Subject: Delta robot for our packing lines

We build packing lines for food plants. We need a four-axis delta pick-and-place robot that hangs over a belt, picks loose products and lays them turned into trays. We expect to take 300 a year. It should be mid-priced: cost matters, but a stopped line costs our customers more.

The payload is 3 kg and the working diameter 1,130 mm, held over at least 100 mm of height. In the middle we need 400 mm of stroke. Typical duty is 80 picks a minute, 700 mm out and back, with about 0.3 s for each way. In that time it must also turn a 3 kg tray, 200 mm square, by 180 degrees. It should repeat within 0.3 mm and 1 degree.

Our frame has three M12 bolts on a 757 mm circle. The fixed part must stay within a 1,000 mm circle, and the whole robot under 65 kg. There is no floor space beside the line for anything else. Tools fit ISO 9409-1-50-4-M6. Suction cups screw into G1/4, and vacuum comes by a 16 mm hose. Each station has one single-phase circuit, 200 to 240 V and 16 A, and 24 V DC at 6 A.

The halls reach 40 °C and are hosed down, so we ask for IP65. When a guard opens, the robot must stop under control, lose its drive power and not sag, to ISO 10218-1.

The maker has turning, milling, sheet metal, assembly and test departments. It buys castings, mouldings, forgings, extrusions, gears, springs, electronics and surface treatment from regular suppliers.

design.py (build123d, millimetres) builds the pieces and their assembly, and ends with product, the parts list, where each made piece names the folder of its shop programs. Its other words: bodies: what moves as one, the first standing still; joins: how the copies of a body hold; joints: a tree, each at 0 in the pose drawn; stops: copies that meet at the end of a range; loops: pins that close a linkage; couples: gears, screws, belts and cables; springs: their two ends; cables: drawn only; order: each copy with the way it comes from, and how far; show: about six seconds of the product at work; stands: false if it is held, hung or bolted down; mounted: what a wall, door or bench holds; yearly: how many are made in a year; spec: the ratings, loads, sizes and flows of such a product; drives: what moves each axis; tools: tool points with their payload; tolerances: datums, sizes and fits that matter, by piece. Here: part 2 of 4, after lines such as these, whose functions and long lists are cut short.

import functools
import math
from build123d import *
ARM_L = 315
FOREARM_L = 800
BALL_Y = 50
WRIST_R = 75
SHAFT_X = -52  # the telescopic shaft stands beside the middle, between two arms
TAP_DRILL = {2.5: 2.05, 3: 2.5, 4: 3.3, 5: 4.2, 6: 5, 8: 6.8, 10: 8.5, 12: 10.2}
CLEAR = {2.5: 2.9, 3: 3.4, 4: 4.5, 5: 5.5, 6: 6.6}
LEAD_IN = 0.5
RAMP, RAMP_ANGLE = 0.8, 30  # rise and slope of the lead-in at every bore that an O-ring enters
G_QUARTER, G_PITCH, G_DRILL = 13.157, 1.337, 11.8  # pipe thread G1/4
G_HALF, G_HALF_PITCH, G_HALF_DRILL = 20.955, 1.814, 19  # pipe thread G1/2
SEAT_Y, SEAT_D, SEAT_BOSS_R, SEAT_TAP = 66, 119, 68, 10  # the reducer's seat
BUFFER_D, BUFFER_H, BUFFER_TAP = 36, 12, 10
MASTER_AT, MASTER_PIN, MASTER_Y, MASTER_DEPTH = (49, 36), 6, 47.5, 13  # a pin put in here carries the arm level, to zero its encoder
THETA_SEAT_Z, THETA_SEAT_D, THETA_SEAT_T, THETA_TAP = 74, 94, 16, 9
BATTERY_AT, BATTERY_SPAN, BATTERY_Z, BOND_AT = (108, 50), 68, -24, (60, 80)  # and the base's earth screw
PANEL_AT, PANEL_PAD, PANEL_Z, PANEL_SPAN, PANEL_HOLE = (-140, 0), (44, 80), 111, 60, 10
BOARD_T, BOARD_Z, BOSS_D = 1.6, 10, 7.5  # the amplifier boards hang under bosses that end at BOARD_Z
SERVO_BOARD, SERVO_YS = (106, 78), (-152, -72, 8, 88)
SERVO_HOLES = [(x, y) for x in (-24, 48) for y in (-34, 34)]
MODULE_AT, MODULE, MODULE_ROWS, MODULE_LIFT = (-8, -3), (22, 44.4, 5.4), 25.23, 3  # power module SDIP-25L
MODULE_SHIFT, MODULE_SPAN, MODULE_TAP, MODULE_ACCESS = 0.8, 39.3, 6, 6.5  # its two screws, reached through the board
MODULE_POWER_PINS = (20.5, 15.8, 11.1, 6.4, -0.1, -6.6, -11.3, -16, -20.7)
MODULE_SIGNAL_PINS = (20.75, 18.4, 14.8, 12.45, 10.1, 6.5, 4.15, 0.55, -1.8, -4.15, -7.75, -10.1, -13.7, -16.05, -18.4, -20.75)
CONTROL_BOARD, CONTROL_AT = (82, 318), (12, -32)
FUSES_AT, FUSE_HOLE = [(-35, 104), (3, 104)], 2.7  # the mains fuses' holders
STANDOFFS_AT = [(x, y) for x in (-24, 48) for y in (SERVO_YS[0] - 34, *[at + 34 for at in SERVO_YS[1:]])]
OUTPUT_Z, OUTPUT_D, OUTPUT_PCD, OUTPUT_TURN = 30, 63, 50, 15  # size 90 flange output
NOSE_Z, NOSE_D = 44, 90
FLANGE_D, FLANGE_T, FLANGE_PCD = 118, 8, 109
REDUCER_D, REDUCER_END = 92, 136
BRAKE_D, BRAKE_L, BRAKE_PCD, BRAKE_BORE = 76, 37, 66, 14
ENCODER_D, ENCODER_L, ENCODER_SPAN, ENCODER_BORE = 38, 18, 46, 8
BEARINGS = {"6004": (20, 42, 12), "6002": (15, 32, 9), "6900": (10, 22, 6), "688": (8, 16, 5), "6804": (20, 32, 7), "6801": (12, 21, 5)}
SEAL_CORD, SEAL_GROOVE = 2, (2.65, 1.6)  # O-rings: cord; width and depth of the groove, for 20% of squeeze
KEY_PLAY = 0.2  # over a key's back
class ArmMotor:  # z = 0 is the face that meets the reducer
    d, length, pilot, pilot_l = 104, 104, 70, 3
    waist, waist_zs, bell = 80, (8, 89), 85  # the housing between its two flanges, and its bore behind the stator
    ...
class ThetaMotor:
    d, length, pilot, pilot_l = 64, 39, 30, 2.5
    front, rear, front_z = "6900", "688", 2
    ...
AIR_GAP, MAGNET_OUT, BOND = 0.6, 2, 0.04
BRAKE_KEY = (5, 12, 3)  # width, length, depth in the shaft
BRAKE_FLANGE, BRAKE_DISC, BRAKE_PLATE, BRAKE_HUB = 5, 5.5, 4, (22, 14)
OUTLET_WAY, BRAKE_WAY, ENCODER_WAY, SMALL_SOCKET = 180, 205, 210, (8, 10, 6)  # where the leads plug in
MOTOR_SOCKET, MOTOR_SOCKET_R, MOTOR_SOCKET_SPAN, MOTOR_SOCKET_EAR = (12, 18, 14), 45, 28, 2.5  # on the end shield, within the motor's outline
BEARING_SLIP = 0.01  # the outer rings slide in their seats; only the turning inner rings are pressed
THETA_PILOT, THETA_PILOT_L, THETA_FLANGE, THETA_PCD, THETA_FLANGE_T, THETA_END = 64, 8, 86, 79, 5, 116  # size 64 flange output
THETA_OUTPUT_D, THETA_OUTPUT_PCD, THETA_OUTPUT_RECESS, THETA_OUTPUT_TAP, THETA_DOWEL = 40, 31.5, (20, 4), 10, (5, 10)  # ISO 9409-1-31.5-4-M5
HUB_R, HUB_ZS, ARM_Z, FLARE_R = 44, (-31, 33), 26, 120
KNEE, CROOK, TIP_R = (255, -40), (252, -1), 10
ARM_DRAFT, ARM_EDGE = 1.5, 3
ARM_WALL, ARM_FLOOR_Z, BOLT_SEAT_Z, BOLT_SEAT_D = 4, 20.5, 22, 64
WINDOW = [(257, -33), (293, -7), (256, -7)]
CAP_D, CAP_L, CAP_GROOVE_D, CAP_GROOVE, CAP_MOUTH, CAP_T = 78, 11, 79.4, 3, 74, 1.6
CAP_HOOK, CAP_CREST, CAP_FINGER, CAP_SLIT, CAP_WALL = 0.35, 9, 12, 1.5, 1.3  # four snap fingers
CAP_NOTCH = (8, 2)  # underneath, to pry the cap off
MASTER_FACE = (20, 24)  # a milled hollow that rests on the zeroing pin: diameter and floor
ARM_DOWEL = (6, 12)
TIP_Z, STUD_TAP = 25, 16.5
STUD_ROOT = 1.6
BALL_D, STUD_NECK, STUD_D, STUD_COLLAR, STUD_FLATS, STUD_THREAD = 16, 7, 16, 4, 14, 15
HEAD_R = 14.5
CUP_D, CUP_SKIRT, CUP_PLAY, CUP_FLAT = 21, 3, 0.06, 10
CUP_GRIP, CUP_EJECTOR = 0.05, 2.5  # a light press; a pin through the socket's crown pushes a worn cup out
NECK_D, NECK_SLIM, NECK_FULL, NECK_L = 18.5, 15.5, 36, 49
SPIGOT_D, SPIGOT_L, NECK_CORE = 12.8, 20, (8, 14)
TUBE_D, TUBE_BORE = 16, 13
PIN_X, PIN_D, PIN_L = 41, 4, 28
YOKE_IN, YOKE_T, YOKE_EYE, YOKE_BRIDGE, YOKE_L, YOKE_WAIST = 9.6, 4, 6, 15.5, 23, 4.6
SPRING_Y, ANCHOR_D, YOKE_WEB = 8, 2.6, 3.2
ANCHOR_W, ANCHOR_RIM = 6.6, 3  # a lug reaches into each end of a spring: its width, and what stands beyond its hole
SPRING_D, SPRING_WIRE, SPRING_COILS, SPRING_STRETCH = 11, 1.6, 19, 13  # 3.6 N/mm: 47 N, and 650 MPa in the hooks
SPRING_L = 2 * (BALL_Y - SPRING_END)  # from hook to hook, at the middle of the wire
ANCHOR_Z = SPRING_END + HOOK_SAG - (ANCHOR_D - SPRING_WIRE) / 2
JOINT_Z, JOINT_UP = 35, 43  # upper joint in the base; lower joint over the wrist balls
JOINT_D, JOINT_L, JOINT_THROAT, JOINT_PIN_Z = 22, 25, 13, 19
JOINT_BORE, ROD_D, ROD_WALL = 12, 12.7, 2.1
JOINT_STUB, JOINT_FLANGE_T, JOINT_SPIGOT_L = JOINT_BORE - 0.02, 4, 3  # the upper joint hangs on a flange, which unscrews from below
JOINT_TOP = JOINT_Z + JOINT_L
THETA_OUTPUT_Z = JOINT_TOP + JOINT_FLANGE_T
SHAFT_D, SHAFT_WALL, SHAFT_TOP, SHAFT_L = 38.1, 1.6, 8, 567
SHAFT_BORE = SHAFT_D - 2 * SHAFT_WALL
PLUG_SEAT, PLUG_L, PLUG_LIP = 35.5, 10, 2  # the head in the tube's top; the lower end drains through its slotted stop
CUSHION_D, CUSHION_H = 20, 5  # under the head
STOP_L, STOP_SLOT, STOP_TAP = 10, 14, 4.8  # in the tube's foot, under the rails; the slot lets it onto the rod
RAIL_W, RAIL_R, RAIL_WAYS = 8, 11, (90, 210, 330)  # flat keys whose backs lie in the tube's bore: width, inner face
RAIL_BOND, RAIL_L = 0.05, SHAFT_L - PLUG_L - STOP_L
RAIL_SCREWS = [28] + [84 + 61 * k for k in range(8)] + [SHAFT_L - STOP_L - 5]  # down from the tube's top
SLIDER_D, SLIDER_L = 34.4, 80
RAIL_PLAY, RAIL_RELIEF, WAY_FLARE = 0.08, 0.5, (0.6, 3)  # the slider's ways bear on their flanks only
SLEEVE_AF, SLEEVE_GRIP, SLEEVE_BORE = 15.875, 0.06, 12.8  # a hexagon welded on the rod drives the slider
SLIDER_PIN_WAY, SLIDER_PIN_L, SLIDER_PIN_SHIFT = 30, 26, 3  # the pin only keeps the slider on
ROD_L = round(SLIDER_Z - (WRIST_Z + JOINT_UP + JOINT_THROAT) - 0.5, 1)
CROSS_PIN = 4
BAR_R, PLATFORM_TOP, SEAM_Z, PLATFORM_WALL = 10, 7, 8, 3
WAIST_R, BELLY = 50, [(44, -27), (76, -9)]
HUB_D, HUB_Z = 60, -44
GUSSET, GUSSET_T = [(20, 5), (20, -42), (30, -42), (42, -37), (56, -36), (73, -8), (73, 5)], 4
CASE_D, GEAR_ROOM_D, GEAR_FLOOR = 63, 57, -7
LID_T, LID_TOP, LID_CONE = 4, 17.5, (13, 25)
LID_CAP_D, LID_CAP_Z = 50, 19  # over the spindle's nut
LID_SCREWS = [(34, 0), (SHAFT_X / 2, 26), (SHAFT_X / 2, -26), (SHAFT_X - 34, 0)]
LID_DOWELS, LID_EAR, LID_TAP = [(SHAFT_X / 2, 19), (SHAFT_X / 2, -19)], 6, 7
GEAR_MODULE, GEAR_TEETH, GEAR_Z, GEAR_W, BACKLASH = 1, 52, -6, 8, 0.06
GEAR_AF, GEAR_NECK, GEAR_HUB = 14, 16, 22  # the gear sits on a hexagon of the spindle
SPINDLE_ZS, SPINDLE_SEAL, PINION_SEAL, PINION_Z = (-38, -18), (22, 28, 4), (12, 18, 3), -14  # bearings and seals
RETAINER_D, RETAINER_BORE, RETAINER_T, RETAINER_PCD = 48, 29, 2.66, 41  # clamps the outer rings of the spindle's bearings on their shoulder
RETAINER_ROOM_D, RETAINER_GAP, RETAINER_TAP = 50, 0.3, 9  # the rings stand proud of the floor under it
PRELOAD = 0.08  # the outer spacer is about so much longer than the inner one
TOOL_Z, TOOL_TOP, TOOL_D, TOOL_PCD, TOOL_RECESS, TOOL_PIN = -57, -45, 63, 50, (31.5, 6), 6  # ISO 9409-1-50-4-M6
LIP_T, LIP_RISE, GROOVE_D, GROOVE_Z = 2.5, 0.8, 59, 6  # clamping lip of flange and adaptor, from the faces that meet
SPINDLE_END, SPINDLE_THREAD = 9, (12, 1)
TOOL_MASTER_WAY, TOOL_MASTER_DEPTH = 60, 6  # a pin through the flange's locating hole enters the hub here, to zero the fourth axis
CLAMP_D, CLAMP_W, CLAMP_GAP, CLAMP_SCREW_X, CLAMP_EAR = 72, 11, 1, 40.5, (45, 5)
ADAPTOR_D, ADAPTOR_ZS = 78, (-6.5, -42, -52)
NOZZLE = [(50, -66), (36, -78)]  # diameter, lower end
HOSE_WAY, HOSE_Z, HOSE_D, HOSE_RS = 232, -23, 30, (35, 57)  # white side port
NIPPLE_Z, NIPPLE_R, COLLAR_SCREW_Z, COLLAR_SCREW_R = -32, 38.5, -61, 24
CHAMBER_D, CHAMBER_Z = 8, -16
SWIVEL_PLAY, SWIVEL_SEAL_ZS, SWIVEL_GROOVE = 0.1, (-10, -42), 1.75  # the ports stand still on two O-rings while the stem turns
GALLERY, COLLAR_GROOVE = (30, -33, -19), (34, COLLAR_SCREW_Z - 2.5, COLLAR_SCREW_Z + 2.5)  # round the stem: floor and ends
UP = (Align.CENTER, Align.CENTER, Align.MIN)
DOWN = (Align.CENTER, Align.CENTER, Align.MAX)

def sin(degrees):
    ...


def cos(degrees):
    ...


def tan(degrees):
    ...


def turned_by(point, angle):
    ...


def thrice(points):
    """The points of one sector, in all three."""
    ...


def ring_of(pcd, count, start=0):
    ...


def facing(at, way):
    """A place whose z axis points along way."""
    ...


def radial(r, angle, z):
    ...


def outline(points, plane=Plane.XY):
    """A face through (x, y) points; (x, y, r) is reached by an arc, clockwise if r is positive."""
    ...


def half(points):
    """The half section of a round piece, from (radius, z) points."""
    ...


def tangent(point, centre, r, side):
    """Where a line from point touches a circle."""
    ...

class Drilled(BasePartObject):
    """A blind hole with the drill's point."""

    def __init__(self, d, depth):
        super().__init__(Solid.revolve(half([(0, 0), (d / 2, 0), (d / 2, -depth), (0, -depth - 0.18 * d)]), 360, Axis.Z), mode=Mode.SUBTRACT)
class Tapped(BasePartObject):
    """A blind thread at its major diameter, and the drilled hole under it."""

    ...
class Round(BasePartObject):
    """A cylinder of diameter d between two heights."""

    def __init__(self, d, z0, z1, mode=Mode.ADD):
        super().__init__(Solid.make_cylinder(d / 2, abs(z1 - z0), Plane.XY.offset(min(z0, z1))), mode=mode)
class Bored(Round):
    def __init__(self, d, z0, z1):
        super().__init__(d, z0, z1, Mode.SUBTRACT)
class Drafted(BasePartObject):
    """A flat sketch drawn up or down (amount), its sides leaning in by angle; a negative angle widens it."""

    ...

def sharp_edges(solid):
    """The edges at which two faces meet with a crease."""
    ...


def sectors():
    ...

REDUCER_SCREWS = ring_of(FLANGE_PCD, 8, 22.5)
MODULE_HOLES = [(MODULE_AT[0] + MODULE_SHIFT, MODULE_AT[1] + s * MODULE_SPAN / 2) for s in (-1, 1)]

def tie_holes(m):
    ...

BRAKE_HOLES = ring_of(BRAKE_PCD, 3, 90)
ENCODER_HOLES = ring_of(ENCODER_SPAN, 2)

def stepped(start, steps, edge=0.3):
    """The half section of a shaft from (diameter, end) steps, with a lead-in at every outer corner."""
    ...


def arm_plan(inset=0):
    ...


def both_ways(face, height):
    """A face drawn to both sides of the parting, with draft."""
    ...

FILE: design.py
@functools.cache
def arm_skin():
    start, run = CAP_GROOVE_D / 2, FLARE_R - CAP_GROOVE_D / 2
    bend = [(run**2 + (abs(z) - ARM_Z) ** 2) / (2 * (abs(z) - ARM_Z)) for z in HUB_ZS]
    sides = [(0, HUB_ZS[0]), (start, HUB_ZS[0]), (FLARE_R, -ARM_Z, bend[0]), (2 * ARM_L, -ARM_Z), (2 * ARM_L, ARM_Z), (FLARE_R, ARM_Z), (start, HUB_ZS[1], bend[1]), (0, HUB_ZS[1])]
    with BuildPart() as skin:
        add(both_ways(arm_plan(), HUB_R))
        add(Solid.revolve(half(sides), 360, Axis.Z).rotate(Axis.Z, 180), mode=Mode.INTERSECT)
        fillet([e for e in sharp_edges(skin.solid()) if min(abs((e @ t).Z) for t in (0, 1)) > ARM_Z - 1 and math.hypot(*tuple(e @ 0.5)[:2]) > start + 1 and (e @ 0.5).X < ARM_L - 2 * TIP_R + 5], ARM_EDGE - 1)
    return skin.part


def arm_core(prints=0):
    """The hollow, open at the hub and at the window"""
    low = HUB_ZS[0] - prints
    with BuildPart() as core:
        add(both_ways(arm_plan(ARM_WALL), HUB_R))
        with Locations((0, 0, ARM_WALL - ARM_Z)):
            Box(3 * ARM_L, ARM_L, ARM_Z - ARM_WALL + ARM_FLOOR_Z, align=UP, mode=Mode.INTERSECT)
        fillet([e for e in sharp_edges(core.solid()) if abs((e @ 0).Z - (e @ 1).Z) < 1], 2)
        Bored(2 * HUB_R - 2, HUB_ZS[0], HUB_ZS[0] + CAP_L + 3)  # leaves a collar for the cap
        Round(CAP_MOUTH, low - 1, 0)
        with BuildSketch(Plane.XY.offset(-ARM_Z - 1 - prints)):
            Polygon(*WINDOW, align=None)
            fillet(vertices(), 3)
        extrude(amount=prints + ARM_WALL + 4)
    return core.part


ARM_PIN, *ARM_BOLTS = ring_of(OUTPUT_PCD, 8, OUTPUT_TURN)  # ISO 9409-1-50-7-M6
MASTER_FACE_AT = (MASTER_AT[0], MASTER_AT[1] + (MASTER_FACE[0] - MASTER_PIN) / 2)


def make_upper_arm():
    with BuildPart() as arm:
        add(arm_skin())
        add(arm_core(), mode=Mode.SUBTRACT)
        Bored(OUTPUT_D + 0.02, OUTPUT_Z, HUB_ZS[1])  # on the 63 h7 boss of the reducer
        Bored(BOLT_SEAT_D, 0, BOLT_SEAT_Z)
        Bored(CAP_D, HUB_ZS[0], HUB_ZS[0] + CAP_L)
        Bored(CAP_GROOVE_D, HUB_ZS[0] + CAP_L - CAP_GROOVE, HUB_ZS[0] + CAP_L)
        with Locations(*ARM_BOLTS):
            Bored(CLEAR[6], 0, OUTPUT_Z)
        with Locations(ARM_PIN):
            Bored(ARM_DOWEL[0] + 0.02, 0, OUTPUT_Z)
        with Locations(MASTER_FACE_AT):
            Bored(*MASTER_FACE, HUB_ZS[1])
        with Locations(*[facing((ARM_L, 0, side * TIP_Z), (0, 0, side)) for side in (-1, 1)]):
            Bored(3 * TIP_R - 8, 0, 2)
            Tapped(8, STUD_TAP)
    return arm.part


CAP_R = CAP_D / 2 - 0.1
CAP_SIDE = [(CAP_R - 0.45, 0.5), (CAP_R, CAP_CREST)]  # 3 degrees, for the die's halves shut on each other in the slits


def make_hub_cap():
    r, hook, ledge, inside = CAP_R, CAP_D / 2 + CAP_HOOK, CAP_L - CAP_GROOVE, CAP_R - CAP_WALL
    with BuildPart() as hooks:  # their backs slope 45 degrees, so that the cap pulls off again
        revolve(half([(r - 0.5, ledge - 0.6), (hook, ledge + CAP_HOOK), (hook, CAP_CREST), (r - 0.4, CAP_L), (r - 0.5, CAP_L)]), Axis.Z)
        with BuildSketch():
            with PolarLocations(r, 4, 45):
                Rectangle(CAP_L, CAP_FINGER + CAP_SLIT)
        extrude(amount=CAP_L, mode=Mode.INTERSECT)
    with BuildPart() as cap:
        revolve(half([(0, 0), (r - 0.6, 0), *CAP_SIDE, (r - 0.4, CAP_L), (inside + 0.1, CAP_L), (inside - 0.4, CAP_T + 0.5), (inside - 0.9, CAP_T), (0, CAP_T)]), Axis.Z)
        add(hooks.part)
        with BuildSketch(Plane.XY.offset(CAP_T), mode=Mode.PRIVATE) as slits:
            with PolarLocations(r, 4, 45):
                with GridLocations(0, CAP_FINGER + CAP_SLIT, 1, 2):
                    Rectangle(CAP_L, CAP_SLIT - 0.4)
        Drafted(slits.sketch, CAP_L, -1, Mode.SUBTRACT)
        with Locations((0, r, 0)):
            Box(CAP_NOTCH[0], 2 * CAP_NOTCH[1], CAP_L, align=UP, mode=Mode.SUBTRACT)
    return cap.part


# ---- Ball joints and forearms

def make_ball_stud():
    r, neck, seat = BALL_D / 2, STUD_NECK / 2, TIP_Z - BALL_Y
    under, collar, end = -math.sqrt((r + STUD_ROOT) ** 2 - (neck + STUD_ROOT) ** 2), seat + STUD_COLLAR, seat - STUD_THREAD
    share = r / (r + STUD_ROOT)
    with BuildPart() as stud:
        revolve(half([
            (0, r), (r, 0, r), (share * (neck + STUD_ROOT), share * under, r), (neck, under, -STUD_ROOT), (neck, under - 3), (5, collar + 3), (STUD_D / 2, collar), (STUD_D / 2, seat), (3.1, seat), (3.1, seat - 2.5),
            (4, seat - 2.5), (4, end + 1), (3, end), (0, end),
        ]), Axis.Z)
        with Locations(*[(0, side * (STUD_FLATS / 2 + 2), seat) for side in (-1, 1)]):
            Box(STUD_D, 4, STUD_COLLAR + 3, align=UP, mode=Mode.SUBTRACT)  # for a spanner
    return stud.part


def socket_casting():
    neck = [(0, 0), (0, NECK_SLIM / 2), (18, NECK_SLIM / 2), (NECK_FULL, NECK_D / 2), (NECK_L - 3, NECK_D / 2), (NECK_L, TUBE_D / 2), (NECK_L, SPIGOT_D / 2),
            (NECK_L + SPIGOT_L - 1, SPIGOT_D / 2), (NECK_L + SPIGOT_L, SPIGOT_D / 2 - 0.6), (NECK_L + SPIGOT_L, 0)]
    with BuildPart() as socket:
        add(Solid.make_sphere(HEAD_R).rotate(Axis.Y, 90))
        revolve(outline(neck), Axis.X)
        revolve(half([(0, -CUP_SKIRT), (HEAD_R, -CUP_SKIRT), (HEAD_R + 12, -CUP_SKIRT - 8), (HEAD_R + 12, -HEAD_R - 1), (0, -HEAD_R - 1)]), Axis.Z, mode=Mode.SUBTRACT)
        revolve(half([(0, CUP_D / 2), (CUP_D / 2, 0, CUP_D / 2), (CUP_D / 2, 0.4 - CUP_SKIRT), (CUP_D / 2 + 0.4, -CUP_SKIRT), (0, -CUP_SKIRT)]), Axis.Z, mode=Mode.SUBTRACT)
    return socket.part


def neck_core(beyond=0):
    """The hole that keeps the neck's wall thin"""
    d, start = NECK_CORE
    end = NECK_L + SPIGOT_L + beyond
    return Solid.revolve(outline([(start, 0), (start + d / 2 - 1, d / 2 - 1, d / 2 - 1), (end, d / 2 - 1 + (end - start) * tan(1.2)), (end, 0)]), 360, Axis.X)


def make_socket():
    with BuildPart() as socket:
        add(socket_casting())
        add(neck_core(), mode=Mode.SUBTRACT)
        with Locations(facing((PIN_X, 0, 0), (0, 1, 0))):
            Bored(PIN_D - 0.03, -NECK_D, NECK_D)
        with Locations(facing((PIN_X, NECK_D / 2, 0), (0, 1, 0))):
            Cone(PIN_D / 2 - LEAD_IN, PIN_D / 2 + LEAD_IN, 2 * LEAD_IN, align=DOWN, mode=Mode.SUBTRACT)
        Bored(CUP_EJECTOR, 0, HEAD_R)
    return socket.part


def make_ball_cup():
    r, ball = (CUP_D + CUP_GRIP) / 2, BALL_D / 2 + CUP_PLAY
    with BuildPart() as cup:  # pushed into the socket, where the springs keep it
        revolve(half([(0, r), (r, 0, r), (r, -CUP_SKIRT), (ball + 1.2, -CUP_SKIRT), (ball, 0), (0, ball, -ball)]), Axis.Z)
        split(bisect_by=Plane.YZ.offset(CUP_FLAT), keep=Keep.BOTTOM)  # for the gate, and to let the air out
    return cup.part


def yoke_moulding():
    out, waist = YOKE_IN + YOKE_T, YOKE_WAIST / 2
    with BuildPart() as yoke:
        with BuildSketch(Plane.YZ):
            with Locations((0, -YOKE_L)):
                RectangleRounded(2 * out, 2 * YOKE_L + YOKE_EYE, 4, align=(Align.CENTER, Align.MIN))
            with Locations((0, -YOKE_BRIDGE)):
                RectangleRounded(2 * YOKE_IN, 3 * YOKE_L, 3, align=(Align.CENTER, Align.MIN), mode=Mode.SUBTRACT)
        extrude(amount=YOKE_EYE + 1, both=True)
        touch = tangent((waist, -YOKE_BRIDGE), (0, 0), YOKE_EYE, 1)
        side = [(waist - 0.8, -YOKE_L), (waist, -YOKE_BRIDGE), touch, (0, YOKE_EYE, -YOKE_EYE), (-touch[0], touch[1], -YOKE_EYE), (-waist, -YOKE_BRIDGE), (0.8 - waist, -YOKE_L)]
        extrude(outline(side, Plane.XZ), amount=out + 1, both=True, mode=Mode.INTERSECT)
        with Locations(*[(way * (YOKE_WEB + YOKE_EYE) / 2, 0, -YOKE_L) for way in (-1, 1)]):
            Box(YOKE_EYE, 2 * YOKE_IN, YOKE_L, align=UP, mode=Mode.SUBTRACT)  # a web that the hooks can close round
        with BuildSketch(Plane.YZ):
            with Locations((-SPRING_Y, -ANCHOR_Z), (SPRING_Y, -ANCHOR_Z)):
                RectangleRounded(ANCHOR_W, ANCHOR_D + 2 * ANCHOR_RIM, 2)
        extrude(amount=YOKE_WEB / 2, both=True)
        with Locations(*[facing((0, y, -ANCHOR_Z), (1, 0, 0)) for y in (-SPRING_Y, SPRING_Y)]):
            Bored(ANCHOR_D, -YOKE_EYE, YOKE_EYE)  # the springs' hooks
    return yoke.part


def make_spring_yoke():
    with BuildPart() as yoke:
        add(yoke_moulding())
        with Locations(facing((0, 0, 0), (0, 1, 0))):
            Bored(PIN_D + 0.1, -PIN_L, PIN_L)
    return yoke.part


def make_forearm_spring():
    with BuildPart() as spring:
        Round(SPRING_D, 0, SPRING_L)
        Bored(SPRING_D - 2 * SPRING_WIRE, 0, SPRING_L)
    return spring.part


# ---- Telescopic shaft

def make_shaft_tube():
    with BuildPart() as tube:
        Round(SHAFT_D, -SHAFT_L, 0)
        Bored(SHAFT_BORE, -SHAFT_L, 0)
        Bored(PLUG_SEAT, -PLUG_L - LEAD_IN, 0)  # seat of the head
        with Locations(*[radial(0, way, -z) for way in RAIL_WAYS for z in RAIL_SCREWS + [PLUG_L / 2, SHAFT_L - STOP_L / 2]]):
            Bored(CLEAR[2.5], 0, SHAFT_D)
    return tube.part


RAIL_BACK = SHAFT_BORE / 2 - RAIL_BOND


def make_guide_rail():
    with BuildPart() as rail:
        with BuildSketch(Plane.XY.offset(-PLUG_L)):
            Circle(RAIL_BACK)
            with Locations((RAIL_R, 0)):
                Rectangle(RAIL_R, RAIL_W, align=(Align.MIN, Align.CENTER), mode=Mode.INTERSECT)
        extrude(amount=-RAIL_L)
        with Locations(*[radial(0, 0, -z) for z in RAIL_SCREWS]):
            Bored(2.5, 0, SHAFT_D)
    return rail.part


PLUG_D, PLUG_TAP = PLUG_SEAT - 0.1, 8
HEAD_STEPS = [(PLUG_D, 0), (SHAFT_D, PLUG_LIP), (JOINT_STUB, JOINT_Z - JOINT_THROAT - SHAFT_TOP - 0.5)]
HEAD_PIN_Z = JOINT_Z - JOINT_PIN_Z - SHAFT_TOP


def make_tube_head():
    with BuildPart() as head:
        revolve(stepped(-PLUG_L, HEAD_STEPS, 0.4), Axis.Z)
        with Locations(*[radial(PLUG_D / 2, way, -PLUG_L / 2) for way in RAIL_WAYS]):
            Tapped(2.5, PLUG_TAP)
        with Locations(facing((0, 0, HEAD_PIN_Z), (1, 0, 0))):
            Bored(CROSS_PIN, -JOINT_D, JOINT_D)
    return head.part


JOINT_FLANGE_Z = JOINT_Z + JOINT_THROAT + 0.5
JOINT_FLANGE_STEPS = [(JOINT_STUB, JOINT_TOP), (THETA_OUTPUT_D + 2, THETA_OUTPUT_Z), (THETA_OUTPUT_RECESS[0] - 0.02, THETA_OUTPUT_Z + JOINT_SPIGOT_L)]
JOINT_SCREWS, JOINT_DOWEL = ring_of(THETA_OUTPUT_PCD, 4, 45), (THETA_OUTPUT_PCD / 2, 0)


def make_joint_flange():
    """With the tube swung aside, a key reaches its four screws from below: the shaft and its upper joint come off the hanging robot"""
    with BuildPart() as flange:
        revolve(stepped(JOINT_FLANGE_Z, JOINT_FLANGE_STEPS, 0.4), Axis.Z)
        with Locations(*JOINT_SCREWS):
            Bored(CLEAR[5], JOINT_TOP, THETA_OUTPUT_Z)
        with Locations(JOINT_DOWEL):
            Bored(THETA_DOWEL[0] + 0.03, JOINT_TOP, THETA_OUTPUT_Z)
        with Locations(facing((0, 0, JOINT_Z + JOINT_PIN_Z), (1, 0, 0))):
            Bored(CROSS_PIN, -JOINT_D, JOINT_D)
    return flange.part


def hexagon(across, z0, z1, mode=Mode.PRIVATE):
    with BuildSketch(Plane.XY.offset(z0)) as flats:
        RegularPolygon(across / 2, 6, major_radius=False)
    return extrude(flats.sketch, amount=z1 - z0, mode=mode)


SLIDER_PIN = radial(0, SLIDER_PIN_WAY, -SLIDER_L / 2)
WAY_W, WAY_FLOOR, SLIDER_MOUTH = RAIL_W + RAIL_PLAY, RAIL_R - RAIL_RELIEF, 19


def slider_blank(bore):
    r, mouth = SLIDER_D / 2, SLIDER_MOUTH / 2
    return half([(bore / 2, 0), (r - 1, 0), (r, -1), (r, 1 - SLIDER_L), (r - 1, -SLIDER_L), (mouth, -SLIDER_L), (bore / 2, mouth - bore / 2 - SLIDER_L)])


def make_slider():
    side, (flare, flare_l) = WAY_W / 2, WAY_FLARE
    way = [(side + flare, 0), (side, -flare_l), (side, -SLIDER_L), (-side, -SLIDER_L), (-side, -flare_l), (-side - flare, 0)]
    with BuildPart() as slider:
        revolve(slider_blank(SLEEVE_AF - 1), Axis.Z)
        add(hexagon(SLEEVE_AF - SLEEVE_GRIP, -SLIDER_L, 0), mode=Mode.SUBTRACT)
        cut = extrude(outline(way, Plane.YZ.offset(WAY_FLOOR)), amount=RAIL_W, dir=(1, 0, 0), mode=Mode.PRIVATE)
        with PolarLocations(0, len(RAIL_WAYS), RAIL_WAYS[0]):
            add(cut, mode=Mode.SUBTRACT)
        with Locations(SLIDER_PIN):
            Bored(CROSS_PIN, -SLIDER_D, SLIDER_D)
    return slider.part


def make_shaft_stop():
    """It goes onto the rod from the side, under the tube, and then up into the tube's foot, where it catches the slider."""
    with BuildPart() as stop:
        revolve(stepped(-STOP_L, [(SHAFT_BORE - 0.1, 0)]), Axis.Z)
        Bored(SLIDER_MOUTH, -STOP_L, 0)
        Box(STOP_SLOT, SHAFT_D, 3 * STOP_L, align=(Align.CENTER, Align.MAX, Align.CENTER), mode=Mode.SUBTRACT)
        with Locations(*[radial(SHAFT_BORE / 2 - 0.05, way, -STOP_L / 2) for way in RAIL_WAYS]):
            Tapped(2.5, STOP_TAP)
    return stop.part


def make_rod_sleeve():
    with BuildPart() as sleeve:
        add(hexagon(SLEEVE_AF, -SLIDER_L, 0))
        Bored(SLEEVE_BORE, -SLIDER_L, 0)
        with Locations(SLIDER_PIN):
            Bored(CROSS_PIN, -SLIDER_D, SLIDER_D)
    return sleeve.part


def make_shaft_rod():
    with BuildPart() as rod:
        Round(ROD_D, -ROD_L, 0)
        Bored(ROD_D - 2 * ROD_WALL, -ROD_L, 0)
        with Locations(SLIDER_PIN):
            Bored(CROSS_PIN, -ROD_D, ROD_D)
    return rod.part


# ---- Platform

SPINDLE_BEARING, PINION_BEARING = BEARINGS["6804"], BEARINGS["6801"]
SPINDLE_SEAT, PINION_SEAT = SPINDLE_BEARING[1] + BEARING_SLIP, PINION_BEARING[1] + BEARING_SLIP  # H7
PINION_ZS = (PINION_Z, SEAM_Z - 0.1)  # its bearings have 0.1 of end float
TOOL_MASTER = facing(turned_by((TOOL_PCD / 2, 0, HUB_Z), TOOL_MASTER_WAY), (0, 0, -1))
CASE_Z = GEAR_FLOOR - PLATFORM_WALL
BEARINGS_TOP = SPINDLE_ZS[1] + SPINDLE_BEARING[2]
RETAINER_Z, RETAINER_FLOOR, RETAINER_SCREWS = BEARINGS_TOP + PRELOAD, BEARINGS_TOP - RETAINER_GAP, ring_of(RETAINER_PCD, 4, 45)
SEAL_LAND = (26, SPINDLE_ZS[0] - 1.5)  # between the spindle's seal and its lower bearing


def platform_plan(inset=0, reach=WRIST_R):
    side, waist = TIP_Z - inset, WAIST_R - inset
    root = (waist - side * sin(60)) / cos(60)
    return outline(thrice([(root, -side), (reach, -side), (reach, side), (root, side)]))


def case_plan():
    with BuildSketch() as plan:
        with Locations((SHAFT_X / 2, 0)):
            SlotCenterToCenter(-SHAFT_X, CASE_D)
        with Locations(LID_SCREWS[0], LID_SCREWS[-1]):
            Circle(LID_EAR)
        fillet([v for v in plan.vertices() if 1 < abs(v.Y) < LID_EAR + 1], 4)
    return plan.sketch


def platform_casting(stock=0):
    """With stock on the seam, the bars' ends and the hub's end."""
    (r0, z0), (r1, z1) = BELLY
    belly = [(0, z0), (r0, z0), (2 * r1 - r0, 2 * z1 - z0), (2 * r1 - r0, PLATFORM_TOP + 3), (0, PLATFORM_TOP + 3)]
    with BuildPart() as platform:
        extrude(Pos(0, 0, z0) * platform_plan(), amount=PLATFORM_TOP - z0)
        revolve(half(belly), Axis.Z, mode=Mode.INTERSECT)
        with BuildSketch(Plane.XY.offset(z0)):  # pockets in the belly
            add(platform_plan(PLATFORM_WALL, WRIST_R - BAR_R - 2))
            fillet(vertices(), 2)
        extrude(amount=PLATFORM_TOP - PLATFORM_WALL - z0, mode=Mode.SUBTRACT)
        with BuildSketch(Plane.XY.offset(CASE_Z)):
            add(case_plan())
        extrude(amount=SEAM_Z + stock - CASE_Z)
        revolve(half([(0, HUB_Z - stock), (HUB_D / 2 - 1 - stock, HUB_Z - stock), (HUB_D / 2, HUB_Z + 1), (HUB_D / 2, CASE_Z), (0, CASE_Z)]), Axis.Z)
        with Locations((SHAFT_X, 0)):
            Round(PINION_BEARING[1] + 8, PINION_Z - 4, CASE_Z)
        rib = extrude(outline(GUSSET, Plane.XZ), amount=GUSSET_T / 2, both=True, mode=Mode.PRIVATE)
        with sectors():
            add(rib)
            with Locations(facing((WRIST_R, 0, 0), (0, 1, 0))):
                Round(2 * BAR_R, -TIP_Z - stock, TIP_Z + stock)
        with Locations((0, 0), (SHAFT_X, 0)):
            Bored(GEAR_ROOM_D, GEAR_FLOOR, SEAM_Z + stock)
        Bored(SEAL_LAND[0], HUB_Z - stock, GEAR_FLOOR)
    return platform.part


def make_platform():
    with BuildPart() as platform:
        add(platform_casting())
        Bored(SPINDLE_SEAT, SPINDLE_ZS[0], GEAR_FLOOR)
        Bored(RETAINER_ROOM_D, RETAINER_FLOOR, GEAR_FLOOR)
        with Locations(*[(x, y, RETAINER_FLOOR) for x, y in RETAINER_SCREWS]):
            Tapped(3, RETAINER_TAP)
        Bored(SPINDLE_SEAL[1], HUB_Z, SEAL_LAND[1])
        with Locations((SHAFT_X, 0)):
            Bored(PINION_SEAT, PINION_Z, GEAR_FLOOR)
            Bored(PINION_BEARING[1] - 4, PINION_Z - 1, GEAR_FLOOR)
        with Locations(*[(x, y, SEAM_Z) for x, y in LID_SCREWS]):
            Tapped(3, LID_TAP)
        with Locations(*[(x, y, SEAM_Z) for x, y in LID_DOWELS]):
            Drilled(2.97, LID_TAP + 0.5)
        with Locations(TOOL_MASTER):
            Drilled(TOOL_PIN + 0.01, TOOL_MASTER_DEPTH)
        with sectors():
            with Locations(*[facing((WRIST_R, side * TIP_Z, 0), (0, side, 0)) for side in (-1, 1)]):
                Tapped(8, STUD_TAP)
    return platform.part


LID_SEAL_Z = LID_TOP - PINION_SEAL[2] - 0.3


def lid_casting(stock=0):
    with BuildPart() as lid:
        with BuildSketch(Plane.XY.offset(SEAM_Z - stock)):
            add(case_plan())
        extrude(amount=LID_T + stock)
        fillet(lid.edges().group_by(Axis.Z)[-1], 1)
        with Locations((SHAFT_X, 0, SEAM_Z + LID_T)):
            Cone(LID_CONE[1], LID_CONE[0], LID_TOP - SEAM_Z - LID_T, align=UP)
        Round(LID_CAP_D, SEAM_Z, LID_CAP_Z)
        fillet(lid.edges().group_by(Axis.Z)[-1], 2)
        with Locations((SHAFT_X, 0)):
            Bored(PINION_SEAL[1] - 2, SEAM_Z - stock, LID_TOP)
        Bored(LID_CAP_D - 2 * LID_T, SEAM_Z - stock, LID_CAP_Z - LID_T)
    return lid.part


def make_gear_lid():
    with BuildPart() as lid:
        add(lid_casting())
        with Locations((SHAFT_X, 0)):
            Bored(PINION_SEAT, SEAM_Z, SEAM_Z + PINION_BEARING[2])
            Bored(PINION_SEAL[1], LID_SEAL_Z, LID_TOP)
        with Locations(*LID_SCREWS):
            Bored(CLEAR[3], SEAM_Z, LID_TOP)
        with Locations(*LID_DOWELS):
            Bored(3.02, SEAM_Z, LID_TOP)
    return lid.part

def gear_outline():
    """Involute teeth of 20 degrees, one of them on +x."""
    pitch = GEAR_MODULE * GEAR_TEETH / 2
    base, root, tip = pitch * cos(20), pitch - 1.25 * GEAR_MODULE, pitch + GEAR_MODULE
    involute = lambda r: math.sqrt((r / base) ** 2 - 1) - math.acos(base / r)
    flank = lambda r: math.degrees((math.pi * GEAR_MODULE - BACKLASH) / (4 * pitch) + involute(pitch) - involute(r))
    with BuildSketch() as teeth:
        with BuildLine():
            for k in range(GEAR_TEETH):
                at = lambda r, side, k=k: turned_by((r, 0), 360 * k / GEAR_TEETH + side * flank(r))
                ThreePointArc(at(root, -1), at(pitch, -1), at(tip, -1))
                Line(at(tip, -1), at(tip, 1))
                ThreePointArc(at(tip, 1), at(pitch, 1), at(root, 1))
                Line(at(root, 1), at(root, -1, k + 1))
        make_face()
    return teeth.sketch


GEAR_D = GEAR_MODULE * (GEAR_TEETH + 2)
PINION_STEPS = [(PINION_BEARING[0] + 0.01, PINION_Z + PINION_BEARING[2]), (14.5, GEAR_Z), (GEAR_D, GEAR_Z + GEAR_W), (14.5, PINION_ZS[1]),
                (PINION_BEARING[0], JOINT_UP - JOINT_THROAT - 0.5)]


def make_pinion():
    with BuildPart() as pinion:
        revolve(stepped(PINION_Z, [(min(d, GEAR_D - 6), z) for d, z in PINION_STEPS]), Axis.Z)
        with BuildSketch(Plane.XY.offset(GEAR_Z)):
            add(gear_outline())
        extrude(amount=GEAR_W)
        with Locations(facing((0, 0, JOINT_UP - JOINT_PIN_Z), (1, 0, 0))):
            Bored(CROSS_PIN, -JOINT_D, JOINT_D)
    return pinion.part


def key_top(key, d):
    """How far from the axis a hub's keyway reaches."""
    return d / 2 - key[2] + key[0] + KEY_PLAY


def make_spindle_gear():
    with BuildPart() as gear:
        revolve(stepped(BEARINGS_TOP, [(GEAR_HUB, GEAR_Z + 1)]), Axis.Z)
        with BuildSketch(Plane.XY.offset(GEAR_Z)):
            add(gear_outline())
        extrude(amount=GEAR_W)
        add(hexagon(GEAR_AF, BEARINGS_TOP, GEAR_Z + GEAR_W), mode=Mode.SUBTRACT)
    return gear.part


NUT_Z, SPINDLE_SHOULDER, SPINDLE_AF = GEAR_Z + GEAR_W, BEARINGS_TOP - 0.4, GEAR_AF - 0.03  # the nut clamps the gear on the bearings' inner rings
TOOL_HOLES = ring_of(TOOL_PCD, 4, 45)


def lip(face, way):
    """The rim by which the clamp takes flange and adaptor, from the face at which they meet."""
    r, groove = TOOL_D / 2, GROOVE_D / 2
    return [(r - 0.3, face), (r, face + way * 0.3), (r, face + way * LIP_T), (groove, face + way * (LIP_T + LIP_RISE)), (groove, face + way * GROOVE_Z)]


def spindle_blank():
    r, recess, seal, seat, neck, thread = TOOL_D / 2, TOOL_RECESS[0] / 2, SPINDLE_SEAL[0] / 2, SPINDLE_BEARING[0] / 2 + 0.005, GEAR_NECK / 2, SPINDLE_THREAD[0] / 2
    return half([
        (0, TOOL_Z + TOOL_RECESS[1]), (recess, TOOL_Z + TOOL_RECESS[1]), (recess, TOOL_Z + LEAD_IN), (recess + LEAD_IN, TOOL_Z), *lip(TOOL_Z, 1),
        (r, TOOL_Z + GROOVE_Z), (r, TOOL_TOP - LEAD_IN), (r - LEAD_IN, TOOL_TOP), (seal, TOOL_TOP), (seal, SPINDLE_ZS[0] - LEAD_IN), (seal - 0.3, SPINDLE_ZS[0]), (seat, SPINDLE_ZS[0]),
        (seat, SPINDLE_SHOULDER - LEAD_IN), (seat - LEAD_IN, SPINDLE_SHOULDER), (neck, SPINDLE_SHOULDER), (neck, NUT_Z - 2.7), (neck - 1.2, NUT_Z - 1.5), (thread - 0.75, NUT_Z - 1.5), (thread - 0.75, NUT_Z + 0.5),
        (thread, NUT_Z + 0.5), (thread, SPINDLE_END - 0.7), (thread - 0.7, SPINDLE_END), (0, SPINDLE_END),
    ])


def make_tool_flange():
    with BuildPart() as flange:
        revolve(spindle_blank(), Axis.Z)
        with BuildSketch(Plane.XY.offset(SPINDLE_SHOULDER)):
            Circle(GEAR_NECK)
            RegularPolygon(SPINDLE_AF / 2, 6, major_radius=False, mode=Mode.SUBTRACT)
        extrude(amount=NUT_Z - SPINDLE_SHOULDER, mode=Mode.SUBTRACT)
        with Locations(*TOOL_HOLES):
            Bored(6, TOOL_Z, TOOL_TOP)
        with Locations((TOOL_PCD / 2, 0)):
            Bored(TOOL_PIN + 0.01, TOOL_Z, TOOL_TOP)
    return flange.part


def spacer_ring(r, more=0):
    """The two spacers are faced to suit their pair of bearings, so that the nut preloads it back to back with 150 N"""
    low, high = SPINDLE_ZS[0] + SPINDLE_BEARING[2], SPINDLE_ZS[1] + more
    with BuildPart() as spacer:
        revolve(half([(r - 1.8, low), (r - 0.3, low), (r, low + 0.3), (r, high - 0.3), (r - 0.3, high), (r - 1.8, high)]), Axis.Z)
    return spacer.part


def make_bearing_spacer():
    return spacer_ring(SPINDLE_BEARING[1] / 2 - 0.15, PRELOAD)


def make_spindle_spacer():
    return spacer_ring(SPINDLE_BEARING[0] / 2 + 1.9)


def make_bearing_retainer():
    with BuildPart() as retainer:
        with BuildSketch():
            Circle(RETAINER_D / 2)
            Circle(RETAINER_BORE / 2, mode=Mode.SUBTRACT)
            with Locations(*RETAINER_SCREWS):
                Circle(CLEAR[3] / 2, mode=Mode.SUBTRACT)
        extrude(amount=RETAINER_T)
    return retainer.part


# ---- Clamp and vacuum adaptor

def clamp_casting():
    r, groove, w = TOOL_D / 2 + 0.5, GROOVE_D / 2 + 0.4, CLAMP_W / 2
    flank = lambda x: LIP_T + LIP_RISE * (TOOL_D / 2 - x) / ((TOOL_D - GROOVE_D) / 2)
    with BuildPart() as clamp:
        Round(CLAMP_D, -w, w)
        with BuildSketch(Plane.XZ):
            SlotOverall(2 * CLAMP_EAR[0] + 2, CLAMP_W - 1)
        extrude(amount=-CLAMP_GAP / 2 - CLAMP_EAR[1])
        revolve(half([(0, -w), (groove, -w), (groove, -flank(groove)), (r, -flank(r)), (r, flank(r)), (groove, flank(groove)), (groove, w), (0, w)]), Axis.Z, mode=Mode.SUBTRACT)
        split(bisect_by=Plane.XZ.offset(-CLAMP_GAP / 2), keep=Keep.BOTTOM)
    return clamp.part


def make_clamp_half():
    with BuildPart() as clamp:
        add(clamp_casting())
        for x, d in ((CLAMP_SCREW_X, CLEAR[4]), (-CLAMP_SCREW_X, 4)):
            with Locations(facing((x, 0, 0), (0, 1, 0))):
                Bored(d, 0, CLAMP_GAP / 2 + CLAMP_EAR[1])
    return clamp.part


HOSE_PORT, NIPPLE_PORT, COLLAR_SCREW = radial(HOSE_RS[0], HOSE_WAY, HOSE_Z), radial(NIPPLE_R, 0, NIPPLE_Z), radial(COLLAR_SCREW_R, 0, COLLAR_SCREW_Z)
CUP_TAP, HOSE_TAP, NIPPLE_TAP = 12, 14, 12
STEM_D, NOSE_END = NOZZLE[-1]
SWIVEL_ZS = (ADAPTOR_ZS[0] - SWIVEL_PLAY, ADAPTOR_ZS[2] + SWIVEL_PLAY)


def stem_groove(d, low, high):
    """Downward along the stem; the O-rings ride over its sloped flanks."""
    slope = (STEM_D - d) / 2 / tan(RAMP_ANGLE)
    return [(STEM_D / 2, high + slope), (d / 2, high), (d / 2, low), (STEM_D / 2, low - slope)]


def make_vacuum_adaptor():
    """The stem, which turns with the flange."""
    r, pilot, top = STEM_D / 2, TOOL_RECESS[0] / 2 - 0.03, ADAPTOR_ZS[0]
    with BuildPart() as adaptor:
        revolve(half([
            (0, 4), (pilot - LEAD_IN, 4), (pilot, 4 - LEAD_IN), (pilot, 0), *lip(0, -1)[:-1], (GROOVE_D / 2, top), (r, top),
            *stem_groove(*GALLERY), *stem_groove(*COLLAR_GROOVE), (r, NOSE_END + 2), (r - 2, NOSE_END, 2), (0, NOSE_END),
        ]), Axis.Z)
        with Locations(facing((0, 0, NOSE_END), (0, 0, -1))):
            Tapped(G_QUARTER, CUP_TAP, G_PITCH, G_DRILL)  # G1/4 for the suction cup
            Drilled(CHAMBER_D, CHAMBER_Z - NOSE_END)
        with Locations(radial(0, 0, HOSE_Z - 3)):
            Bored(CHAMBER_D - 1, -r, r)
        with Locations((TOOL_PCD / 2, 0)):
            Bored(TOOL_PIN - 0.03, top, 0)
    return adaptor.part


def make_swivel_body():
    """It carries the ports; the hose keeps it from turning with the stem."""
    r, bore, (top, end), side, belly = ADAPTOR_D / 2, (STEM_D + SWIVEL_PLAY) / 2, SWIVEL_ZS, ADAPTOR_ZS[1], ADAPTOR_ZS[1] - SWIVEL_ZS[1]
    with BuildPart() as body:
        revolve(half([(bore, top - LEAD_IN), (bore + LEAD_IN, top), (r - 1, top), (r, top - 1), (r, side), (r - belly, end, belly), (bore + LEAD_IN, end), (bore, end + LEAD_IN)]), Axis.Z)
        for z in SWIVEL_SEAL_ZS:
            Bored(STEM_D + 2 * SWIVEL_GROOVE, z - SEAL_GROOVE[0] / 2, z + SEAL_GROOVE[0] / 2)
        with Locations(HOSE_PORT):
            Bored(HOSE_D + 1, 0, 6)
            Tapped(G_HALF, HOSE_TAP, G_HALF_PITCH, G_HALF_DRILL)
        with Locations(NIPPLE_PORT):
            Bored(11.1, 0, 2)
            Tapped(5, NIPPLE_TAP)
            Bored(TAP_DRILL[5], -NIPPLE_R, 0)
    return body.part


def make_swivel_collar():
    (d, low), high, bore = NOZZLE[0], ADAPTOR_ZS[2], STEM_D / 2 + 0.03
    with BuildPart() as collar:
        revolve(half([(bore, high - LEAD_IN), (bore + LEAD_IN, high), (d / 2, high), (d / 2, low + 1), (d / 2 - 1, low), (bore, low)]), Axis.Z)
        with Locations(COLLAR_SCREW):
            Bored(7.9, 0, 2)
            Bored(4, -COLLAR_SCREW_R, 0)
    return collar.part


# ---- Boards

def bare_board(size, holes, more=()):
    """more: (diameter, places) of further holes."""
    with BuildPart() as board:
        with BuildSketch():
            RectangleRounded(*size, 2)
            for d, places in ((3.2, holes), *more):
                with Locations(*places):
                    Circle(d / 2, mode=Mode.SUBTRACT)
        extrude(amount=BOARD_T)
    return board.part


CONTROL_HOLES = [(CONTROL_AT[0] - x, y - CONTROL_AT[1]) for x, y in STANDOFFS_AT]


def make_amplifier_board():
    row = lambda side, ys: [(MODULE_AT[0] + side * MODULE_ROWS / 2, MODULE_AT[1] + y) for y in ys]
    return bare_board(SERVO_BOARD, SERVO_HOLES, [(MODULE_ACCESS, MODULE_HOLES), (1.5, row(-1, MODULE_POWER_PINS)), (1.1, row(1, MODULE_SIGNAL_PINS))])


def make_controller_board():
    return bare_board(CONTROL_BOARD, CONTROL_HOLES, [(FUSE_HOLE, FUSES_AT)])


# ---- Bought parts

HEADS = {"ISO4762": {3: (5.5, 3), 4: (7, 4), 5: (8.5, 5), 6: (10, 6)}, "ISO7380": {2.5: (4.7, 1.4), 3: (5.7, 1.65), 5: (9.5, 2.75)}}
KEYS = {"ISO4762": {3: 2.5, 4: 3, 5: 4, 6: 5}, "ISO7380": {2.5: 1.5, 3: 2, 5: 3}}
INNER_RINGS = {"6004": 27, "6002": 20.4, "6900": 13.8, "688": 10.6, "6804": 23.8, "6801": 14.9}


def make_screw(standard, d, length):
    (head, height), r = HEADS[standard][d], d / 2
    top = [(head / 2, height - 0.3), (head / 2 - 0.3, height)] if standard == "ISO4762" else [(head / 2, 0.15 * height), (0.25 * head, height, -0.55 * head)]
    with BuildPart() as screw:
        revolve(half([(0, -length), (0.8 * r, -length), (r, 0.2 * r - length), (r, 0), (head / 2, 0), *top, (0, height)]), Axis.Z)
        add(hexagon(KEYS[standard][d], 0.4 * height, height), mode=Mode.SUBTRACT)
    return screw.part


def make_set_screw(d, length):
    with BuildPart() as screw:
        revolve(stepped(-length, [(d, 0)], 0.12 * d), Axis.Z)
        add(hexagon(d / 2, -0.8 * d, 0), mode=Mode.SUBTRACT)
    return screw.part


def make_nut(d, across, height):
    with BuildPart() as nut:
        add(hexagon(across, 0, height))
        Bored(d, 0, height)
    return nut.part


def make_dowel(d, length):
    with BuildPart() as dowel:
        revolve(stepped(0, [(d, length)], 0.1 * d), Axis.Z)
    return dowel.part


def make_spring_pin(d, length):
    with BuildPart() as pin:
        revolve(stepped(-length / 2, [(d, length / 2)], 0.1 * d), Axis.Z)
        Bored(0.6 * d, -length, length)
        Box(0.5, d, length, align=(Align.CENTER, Align.MAX, Align.CENTER), mode=Mode.SUBTRACT)
    return pin.part


def make_key(size, d):
    """Where it lies in a shaft of diameter d."""
    with BuildPart() as key:
        with BuildSketch(Plane((d / 2 - size[2], 0, 0), x_dir=(0, 0, 1), z_dir=(1, 0, 0))):
            SlotOverall(size[1], size[0])
        extrude(amount=size[0])
    return key.part


def make_ring(outside, bore, z0, z1):
    with BuildPart() as ring:
        Round(outside, z0, z1)
        Bored(bore, z0, z1)
    return ring.part


def make_inner_ring(name):
    return make_ring(INNER_RINGS[name], BEARINGS[name][0], 0, BEARINGS[name][2])


def make_outer_ring(name):
    with BuildPart() as ring:
        revolve(stepped(0, [BEARINGS[name][1:]]), Axis.Z)
        Bored(INNER_RINGS[name] + 0.2, 0, BEARINGS[name][2])
    return ring.part


def make_o_ring(outside, depth=SEAL_GROOVE[1]):
    """Squeezed from both sides in a gland of this outer diameter and depth."""
    with BuildPart() as ring:
        Torus((outside - depth) / 2, SEAL_CORD / 2)
    return ring.part


def make_lip_seal(d, outside, width):
    """The air side lies on z = 0."""
    room = (outside - d) / 2
    section = [(0.93, 0), (1, 0.1), (1, 0.9), (0.93, 1), (0.72, 1), (0.72, 0.28), (0.36, 0.28), (0.4, 0.9), (0.22, 0.95), (0, 0.72), (0.18, 0.28), (0.2, 0)]
    with BuildPart() as seal:
        revolve(half([(d / 2 + a * room, b * width) for a, b in section]), Axis.Z)
    return seal.part


def make_wave_washer(outside, bore, thickness, height):
    rise = (height - thickness) / 2
    rim = lambda d: Edge.make_spline([(d / 2 * cos(a), d / 2 * sin(a), rise + rise * cos(3 * a)) for a in range(0, 360, 10)], periodic=True)
    with BuildPart() as washer:
        extrude(Face.make_surface_from_curves(rim(bore), rim(outside)), amount=thickness, dir=(0, 0, 1))
    return washer.part


def make_stator(m):
    with BuildPart() as stator:
        add(make_ring(m.stator, m.gap_d, 0, m.stack))
        with PolarLocations(m.gap_d / 2, 18):
            Box(2.4, 1.2, m.stack, align=UP, mode=Mode.SUBTRACT)
        if m.braked:
            with Locations((m.stator / 2, 0)):
                Box(2 * m.pin[2], m.pin[0], m.stack, align=UP, mode=Mode.SUBTRACT)
    return stator.part


def make_windings(m):
    with BuildPart() as windings:
        for z0, z1 in ((-m.winding, 0), (m.stack, m.stack + m.winding)):
            add(make_ring(m.stator - 2 * m.rim, m.gap_d + 2.6, z0, z1))
        ends = windings.edges().filter_by(GeomType.CIRCLE).group_by(Axis.Z)
        chamfer(ends[0] + ends[-1], 0.3 * m.winding)
    return windings.part


def make_rotor(m):
    with BuildPart() as rotor:
        add(make_ring(m.gap_d - 2 * AIR_GAP, m.rotor_bore, -MAGNET_OUT, m.stack + MAGNET_OUT))
        with Locations((0, 0, -MAGNET_OUT)):
            with PolarLocations(m.gap_d / 2 - AIR_GAP, 20):
                Box(0.1 * m.gap_d, 0.5, m.stack + 2 * MAGNET_OUT, align=UP, mode=Mode.SUBTRACT)
    return rotor.part


def keyed_hub(outside, bore, key, z0, z1):
    with BuildPart() as hub:
        add(make_ring(outside, bore, z0, z1))
        with Locations((0, 0, z0)):
            Box(key_top(key, bore), key[0], z1 - z0, align=(Align.MIN, Align.CENTER, Align.MIN), mode=Mode.SUBTRACT)
    return hub.part


ARMATURE_Z = BRAKE_FLANGE + BRAKE_DISC
BRAKE_SOCKET_Z, ENCODER_SOCKET_Z = 26, 11


def small_socket(d, way, z):
    """A keyed socket on the rim of a brake or an encoder."""
    high, wide, out = SMALL_SOCKET
    with Locations(Rot(0, 0, way) * Pos(d / 2, 0, z)):
        Box(out + 1, wide, high)
        with Locations((out / 2, 0.5, 0)):
            Box(out - 1, wide - 3, high - 2, mode=Mode.SUBTRACT)


def make_brake_body():
    with BuildPart() as body:
        Round(BRAKE_D, 0, BRAKE_FLANGE)
        revolve(stepped(ARMATURE_Z + BRAKE_PLATE + 0.15, [(BRAKE_D, BRAKE_L)], 0.7), Axis.Z)
        small_socket(BRAKE_D, BRAKE_WAY, BRAKE_SOCKET_Z)
        Bored(BRAKE_HUB[0] + 1, 0, BRAKE_L)
        with Locations(*BRAKE_HOLES):
            Round(7, 0, BRAKE_L - 1)
            Bored(4.3, 0, BRAKE_L)
    return body.part


def make_brake_armature():
    with BuildPart() as plate:
        add(make_ring(BRAKE_D - 1, BRAKE_HUB[0] + 1, ARMATURE_Z, ARMATURE_Z + BRAKE_PLATE))
        with Locations(*BRAKE_HOLES):
            Bored(7.2, 0, BRAKE_L)
    return plate.part


def make_brake_disc():
    with BuildPart() as disc:
        add(keyed_hub(BRAKE_HUB[0], BRAKE_BORE, BRAKE_KEY, BRAKE_FLANGE, BRAKE_FLANGE + BRAKE_HUB[1]))
        add(make_ring(BRAKE_PCD - 9, BRAKE_HUB[0], BRAKE_FLANGE + 0.05, ARMATURE_Z - 0.05))
    return disc.part


def make_encoder_case():
    with BuildPart() as case:
        revolve(stepped(0, [(ENCODER_D, ENCODER_L)], 0.8), Axis.Z)
        with BuildSketch():
            SlotCenterToCenter(ENCODER_SPAN, 8)
            with Locations(*ENCODER_HOLES):
                Circle(1.6, mode=Mode.SUBTRACT)
        extrude(amount=1)
        Bored(14.2, 0, ENCODER_L - 1.5)
        small_socket(ENCODER_D, ENCODER_WAY, ENCODER_SOCKET_Z)
    return case.part


def make_encoder_hub():
    return make_ring(14, ENCODER_BORE, 0.5, ENCODER_L - 2)


NOSE_SEAL_Z, PILOT_SEAL_Z = SEAT_Y - 8, THETA_SEAT_Z - THETA_PILOT_L / 2
CARRIER_END = REDUCER_END - ArmMotor.stub_l - 4
OUTPUT_TAP, TIE_TAP = 11, (16, 8)


def seal_groove(d, z):
    width, depth = SEAL_GROOVE
    return make_ring(d + 2, d - 2 * depth, z - width / 2, z + width / 2)


def make_arm_reducer_case():
    with BuildPart() as case:
        revolve(stepped(NOSE_Z, [(NOSE_D, SEAT_Y), (FLANGE_D, SEAT_Y + FLANGE_T), (REDUCER_D, REDUCER_END - 18)], LEAD_IN), Axis.Z)
        with BuildSketch(Plane.XY.offset(REDUCER_END - 18)):
            Rectangle(REDUCER_D, REDUCER_D)
            Circle(ArmMotor.d / 2 + 2, mode=Mode.INTERSECT)
        extrude(amount=18)
        add(seal_groove(NOSE_D, NOSE_SEAL_Z), mode=Mode.SUBTRACT)
        Bored(OUTPUT_D + 0.1, NOSE_Z, CARRIER_END + 0.1)
        Bored(32.1, CARRIER_END, REDUCER_END)
        Bored(ArmMotor.pilot, REDUCER_END - 4, REDUCER_END)
        with Locations(*REDUCER_SCREWS):
            Bored(CLEAR[5], SEAT_Y, SEAT_Y + FLANGE_T)
        with Locations(*tie_holes(ArmMotor)):
            Bored(ArmMotor.screw, REDUCER_END - TIE_TAP[0], REDUCER_END)
    return case.part


def make_arm_reducer_output():
    with BuildPart() as output:
        revolve(stepped(OUTPUT_Z, [(OUTPUT_D, CARRIER_END)], LEAD_IN), Axis.Z)
        with Locations(*ARM_BOLTS):
            Bored(6, OUTPUT_Z, OUTPUT_Z + OUTPUT_TAP)
        with Locations(ARM_PIN):
            Bored(ARM_DOWEL[0], OUTPUT_Z, OUTPUT_Z + 7)
    return output.part


def make_reducer_input(m, outside):
    """In the motor's coordinates."""
    return keyed_hub(outside, m.stub, m.key, -m.stub_l - 3.5, -m.pilot_l - 1.5)


THETA_CARRIER_END = THETA_END - ThetaMotor.stub_l - 4


def make_turn_reducer_case():
    with BuildPart() as case:
        revolve(stepped(THETA_SEAT_Z - THETA_PILOT_L, [(THETA_PILOT, THETA_SEAT_Z), (THETA_FLANGE, THETA_SEAT_Z + THETA_FLANGE_T), (ThetaMotor.d, THETA_END)], LEAD_IN), Axis.Z)
        add(seal_groove(THETA_PILOT, PILOT_SEAL_Z), mode=Mode.SUBTRACT)
        Bored(THETA_OUTPUT_D + 0.1, THETA_OUTPUT_Z, THETA_CARRIER_END + 0.1)
        Bored(16.1, THETA_CARRIER_END, THETA_END)
        Bored(ThetaMotor.pilot, THETA_END - 3, THETA_END)
        with Locations(*ring_of(THETA_PCD, 4)):
            Bored(CLEAR[4], THETA_SEAT_Z, THETA_SEAT_Z + THETA_FLANGE_T)
        with Locations(*tie_holes(ThetaMotor)):
            Bored(ThetaMotor.screw, THETA_END - TIE_TAP[1], THETA_END)
    return case.part


def make_turn_reducer_output():
    with BuildPart() as output:
        revolve(stepped(THETA_OUTPUT_Z, [(THETA_OUTPUT_D, THETA_CARRIER_END)]), Axis.Z)
        Bored(THETA_OUTPUT_RECESS[0], THETA_OUTPUT_Z, THETA_OUTPUT_Z + THETA_OUTPUT_RECESS[1])
        with Locations(*JOINT_SCREWS):
            Bored(5, THETA_OUTPUT_Z, THETA_OUTPUT_Z + THETA_OUTPUT_TAP)
        with Locations(JOINT_DOWEL):
            Bored(THETA_DOWEL[0], THETA_OUTPUT_Z, JOINT_TOP + THETA_DOWEL[1])
    return output.part


def make_joint_fork(bore, drilled=True):
    """The cross is at the origin, the hub above it, the ears on x."""
    with BuildPart() as fork:
        with BuildSketch(Plane.YZ):
            Circle(4.5)
            Rectangle(9, JOINT_THROAT, align=(Align.CENTER, Align.MIN))
            Circle(2.55, mode=Mode.SUBTRACT)
        extrude(amount=JOINT_D / 2, both=True)
        Round(JOINT_D, -JOINT_L, JOINT_L, Mode.INTERSECT)
        Box(12.4, JOINT_D, 2 * JOINT_THROAT, mode=Mode.SUBTRACT)
        add(make_ring(JOINT_D, bore, JOINT_THROAT, JOINT_L))
        chamfer(fork.edges().group_by(Axis.Z)[-1], LEAD_IN)
        if drilled:
            with Locations(facing((0, 0, JOINT_PIN_Z), (1, 0, 0))):
                Bored(CROSS_PIN, -JOINT_D, JOINT_D)
    return fork.part


def make_joint_cross():
    with BuildPart() as cross:
        Box(12.3, 12.3, 9)
        chamfer(cross.edges(), 1.5)
        with Locations(Rot(90, 0, 0), Rot(0, 90, 0)):
            Cylinder(2.5, JOINT_D - 0.6)
    return cross.part


def make_forearm_tube():
    return make_ring(TUBE_D, TUBE_BORE, NECK_L, FOREARM_L - NECK_L)


def make_buffer():
    with BuildPart() as buffer:
        Round(BUFFER_D, 0, BUFFER_H)
        fillet(buffer.edges().group_by(Axis.Z)[-1], 4)
        Round(8, 1.5 - BUFFER_TAP, 0)
    return buffer.part


def make_tube_cushion():
    with BuildPart() as cushion:
        Round(CUSHION_D, -CUSHION_H, 0)
    return cushion.part


def make_lamp_body():
    with BuildPart() as body:
        Round(20, 0, 8)
        Round(16, -30, 0)
    return body.part


def make_lamp_lens():
    with BuildPart() as lens:
        Round(18, 8, 13)
        fillet(lens.edges().group_by(Axis.Z)[-1], 2.5)
    return lens.part


def make_socket_shell():
    with BuildPart() as shell:
        revolve(stepped(-15, [(16, 0), (20, 4)], 0.4), Axis.Z)
        Bored(11, -15, 4)
        Bored(12, -15, -5)
    return shell.part


def make_socket_insert():
    with BuildPart() as insert:
        Round(12.06, -17, -5)
        Round(8.4, -5, 3.5)
        with Locations(*ring_of(5.5, 4, 45)):
            Bored(1.1, -5, 4)
    return insert.part


def make_inlet_shell():
    with BuildPart() as shell:
        revolve(stepped(-15, [(16, 0), (20, 4), (12, 13)], 0.4), Axis.Z)
        Bored(8.6, -15, 13)
        Bored(12, -15, -5)
    return shell.part


def make_pin_insert():
    """Its pins end inside the shell."""
    with BuildPart() as insert:
        Round(12.06, -17, -5)
        Round(8.5, -5, 4)
        with Locations(*ring_of(5.5, 4, 45)):
            Round(1.5, 4, 11)
    return insert.part


def make_motor_socket():
    deep, wide, high = MOTOR_SOCKET
    with BuildPart() as socket:
        with BuildSketch():
            SlotCenterToCenter(MOTOR_SOCKET_SPAN, 7, rotation=90)
            with GridLocations(0, MOTOR_SOCKET_SPAN, 1, 2):
                Circle(CLEAR[3] / 2, mode=Mode.SUBTRACT)
        extrude(amount=MOTOR_SOCKET_EAR)
        Box(*MOTOR_SOCKET, align=UP)
        with BuildSketch(Plane.XY.offset(high)):
            Rectangle(deep - 3, wide - 3)
            with Locations((deep / 2 - 1.5, wide / 4)):
                Rectangle(3, 2, mode=Mode.SUBTRACT)  # its key
        extrude(amount=4 - high, mode=Mode.SUBTRACT)
    return socket.part


PANEL_NECK = 14


def make_status_panel():
    with BuildPart() as panel:
        with BuildSketch():
            RectangleRounded(PANEL_PAD[0] - 4, PANEL_PAD[1] - 6, 5)
            with GridLocations(0, PANEL_SPAN, 1, 2):
                Circle(CLEAR[4] / 2, mode=Mode.SUBTRACT)
        extrude(amount=4)
        with Locations((0, 0, 4)):
            Box(PANEL_PAD[0] - 8, PANEL_SPAN - 12, 8, align=UP)
        with Locations((0, 9, 11.5)):
            Box(26, 18, 1, align=UP, mode=Mode.SUBTRACT)  # display
        with Locations((0, -12)):
            Round(12, 12, 15)  # brake release
        Round(PANEL_HOLE - 0.5, -PANEL_NECK, 0)  # the lead's bush
    return panel.part


def make_battery_pack():
    with BuildPart() as pack:
        with BuildSketch():
            SlotCenterToCenter(BATTERY_SPAN, 12)
            with GridLocations(BATTERY_SPAN, 0, 2, 1):
                Circle(CLEAR[4] / 2, mode=Mode.SUBTRACT)
        extrude(amount=2)
        with BuildSketch():
            RectangleRounded(BATTERY_SPAN - 12, 32, 3)
        extrude(amount=18)
    return pack.part
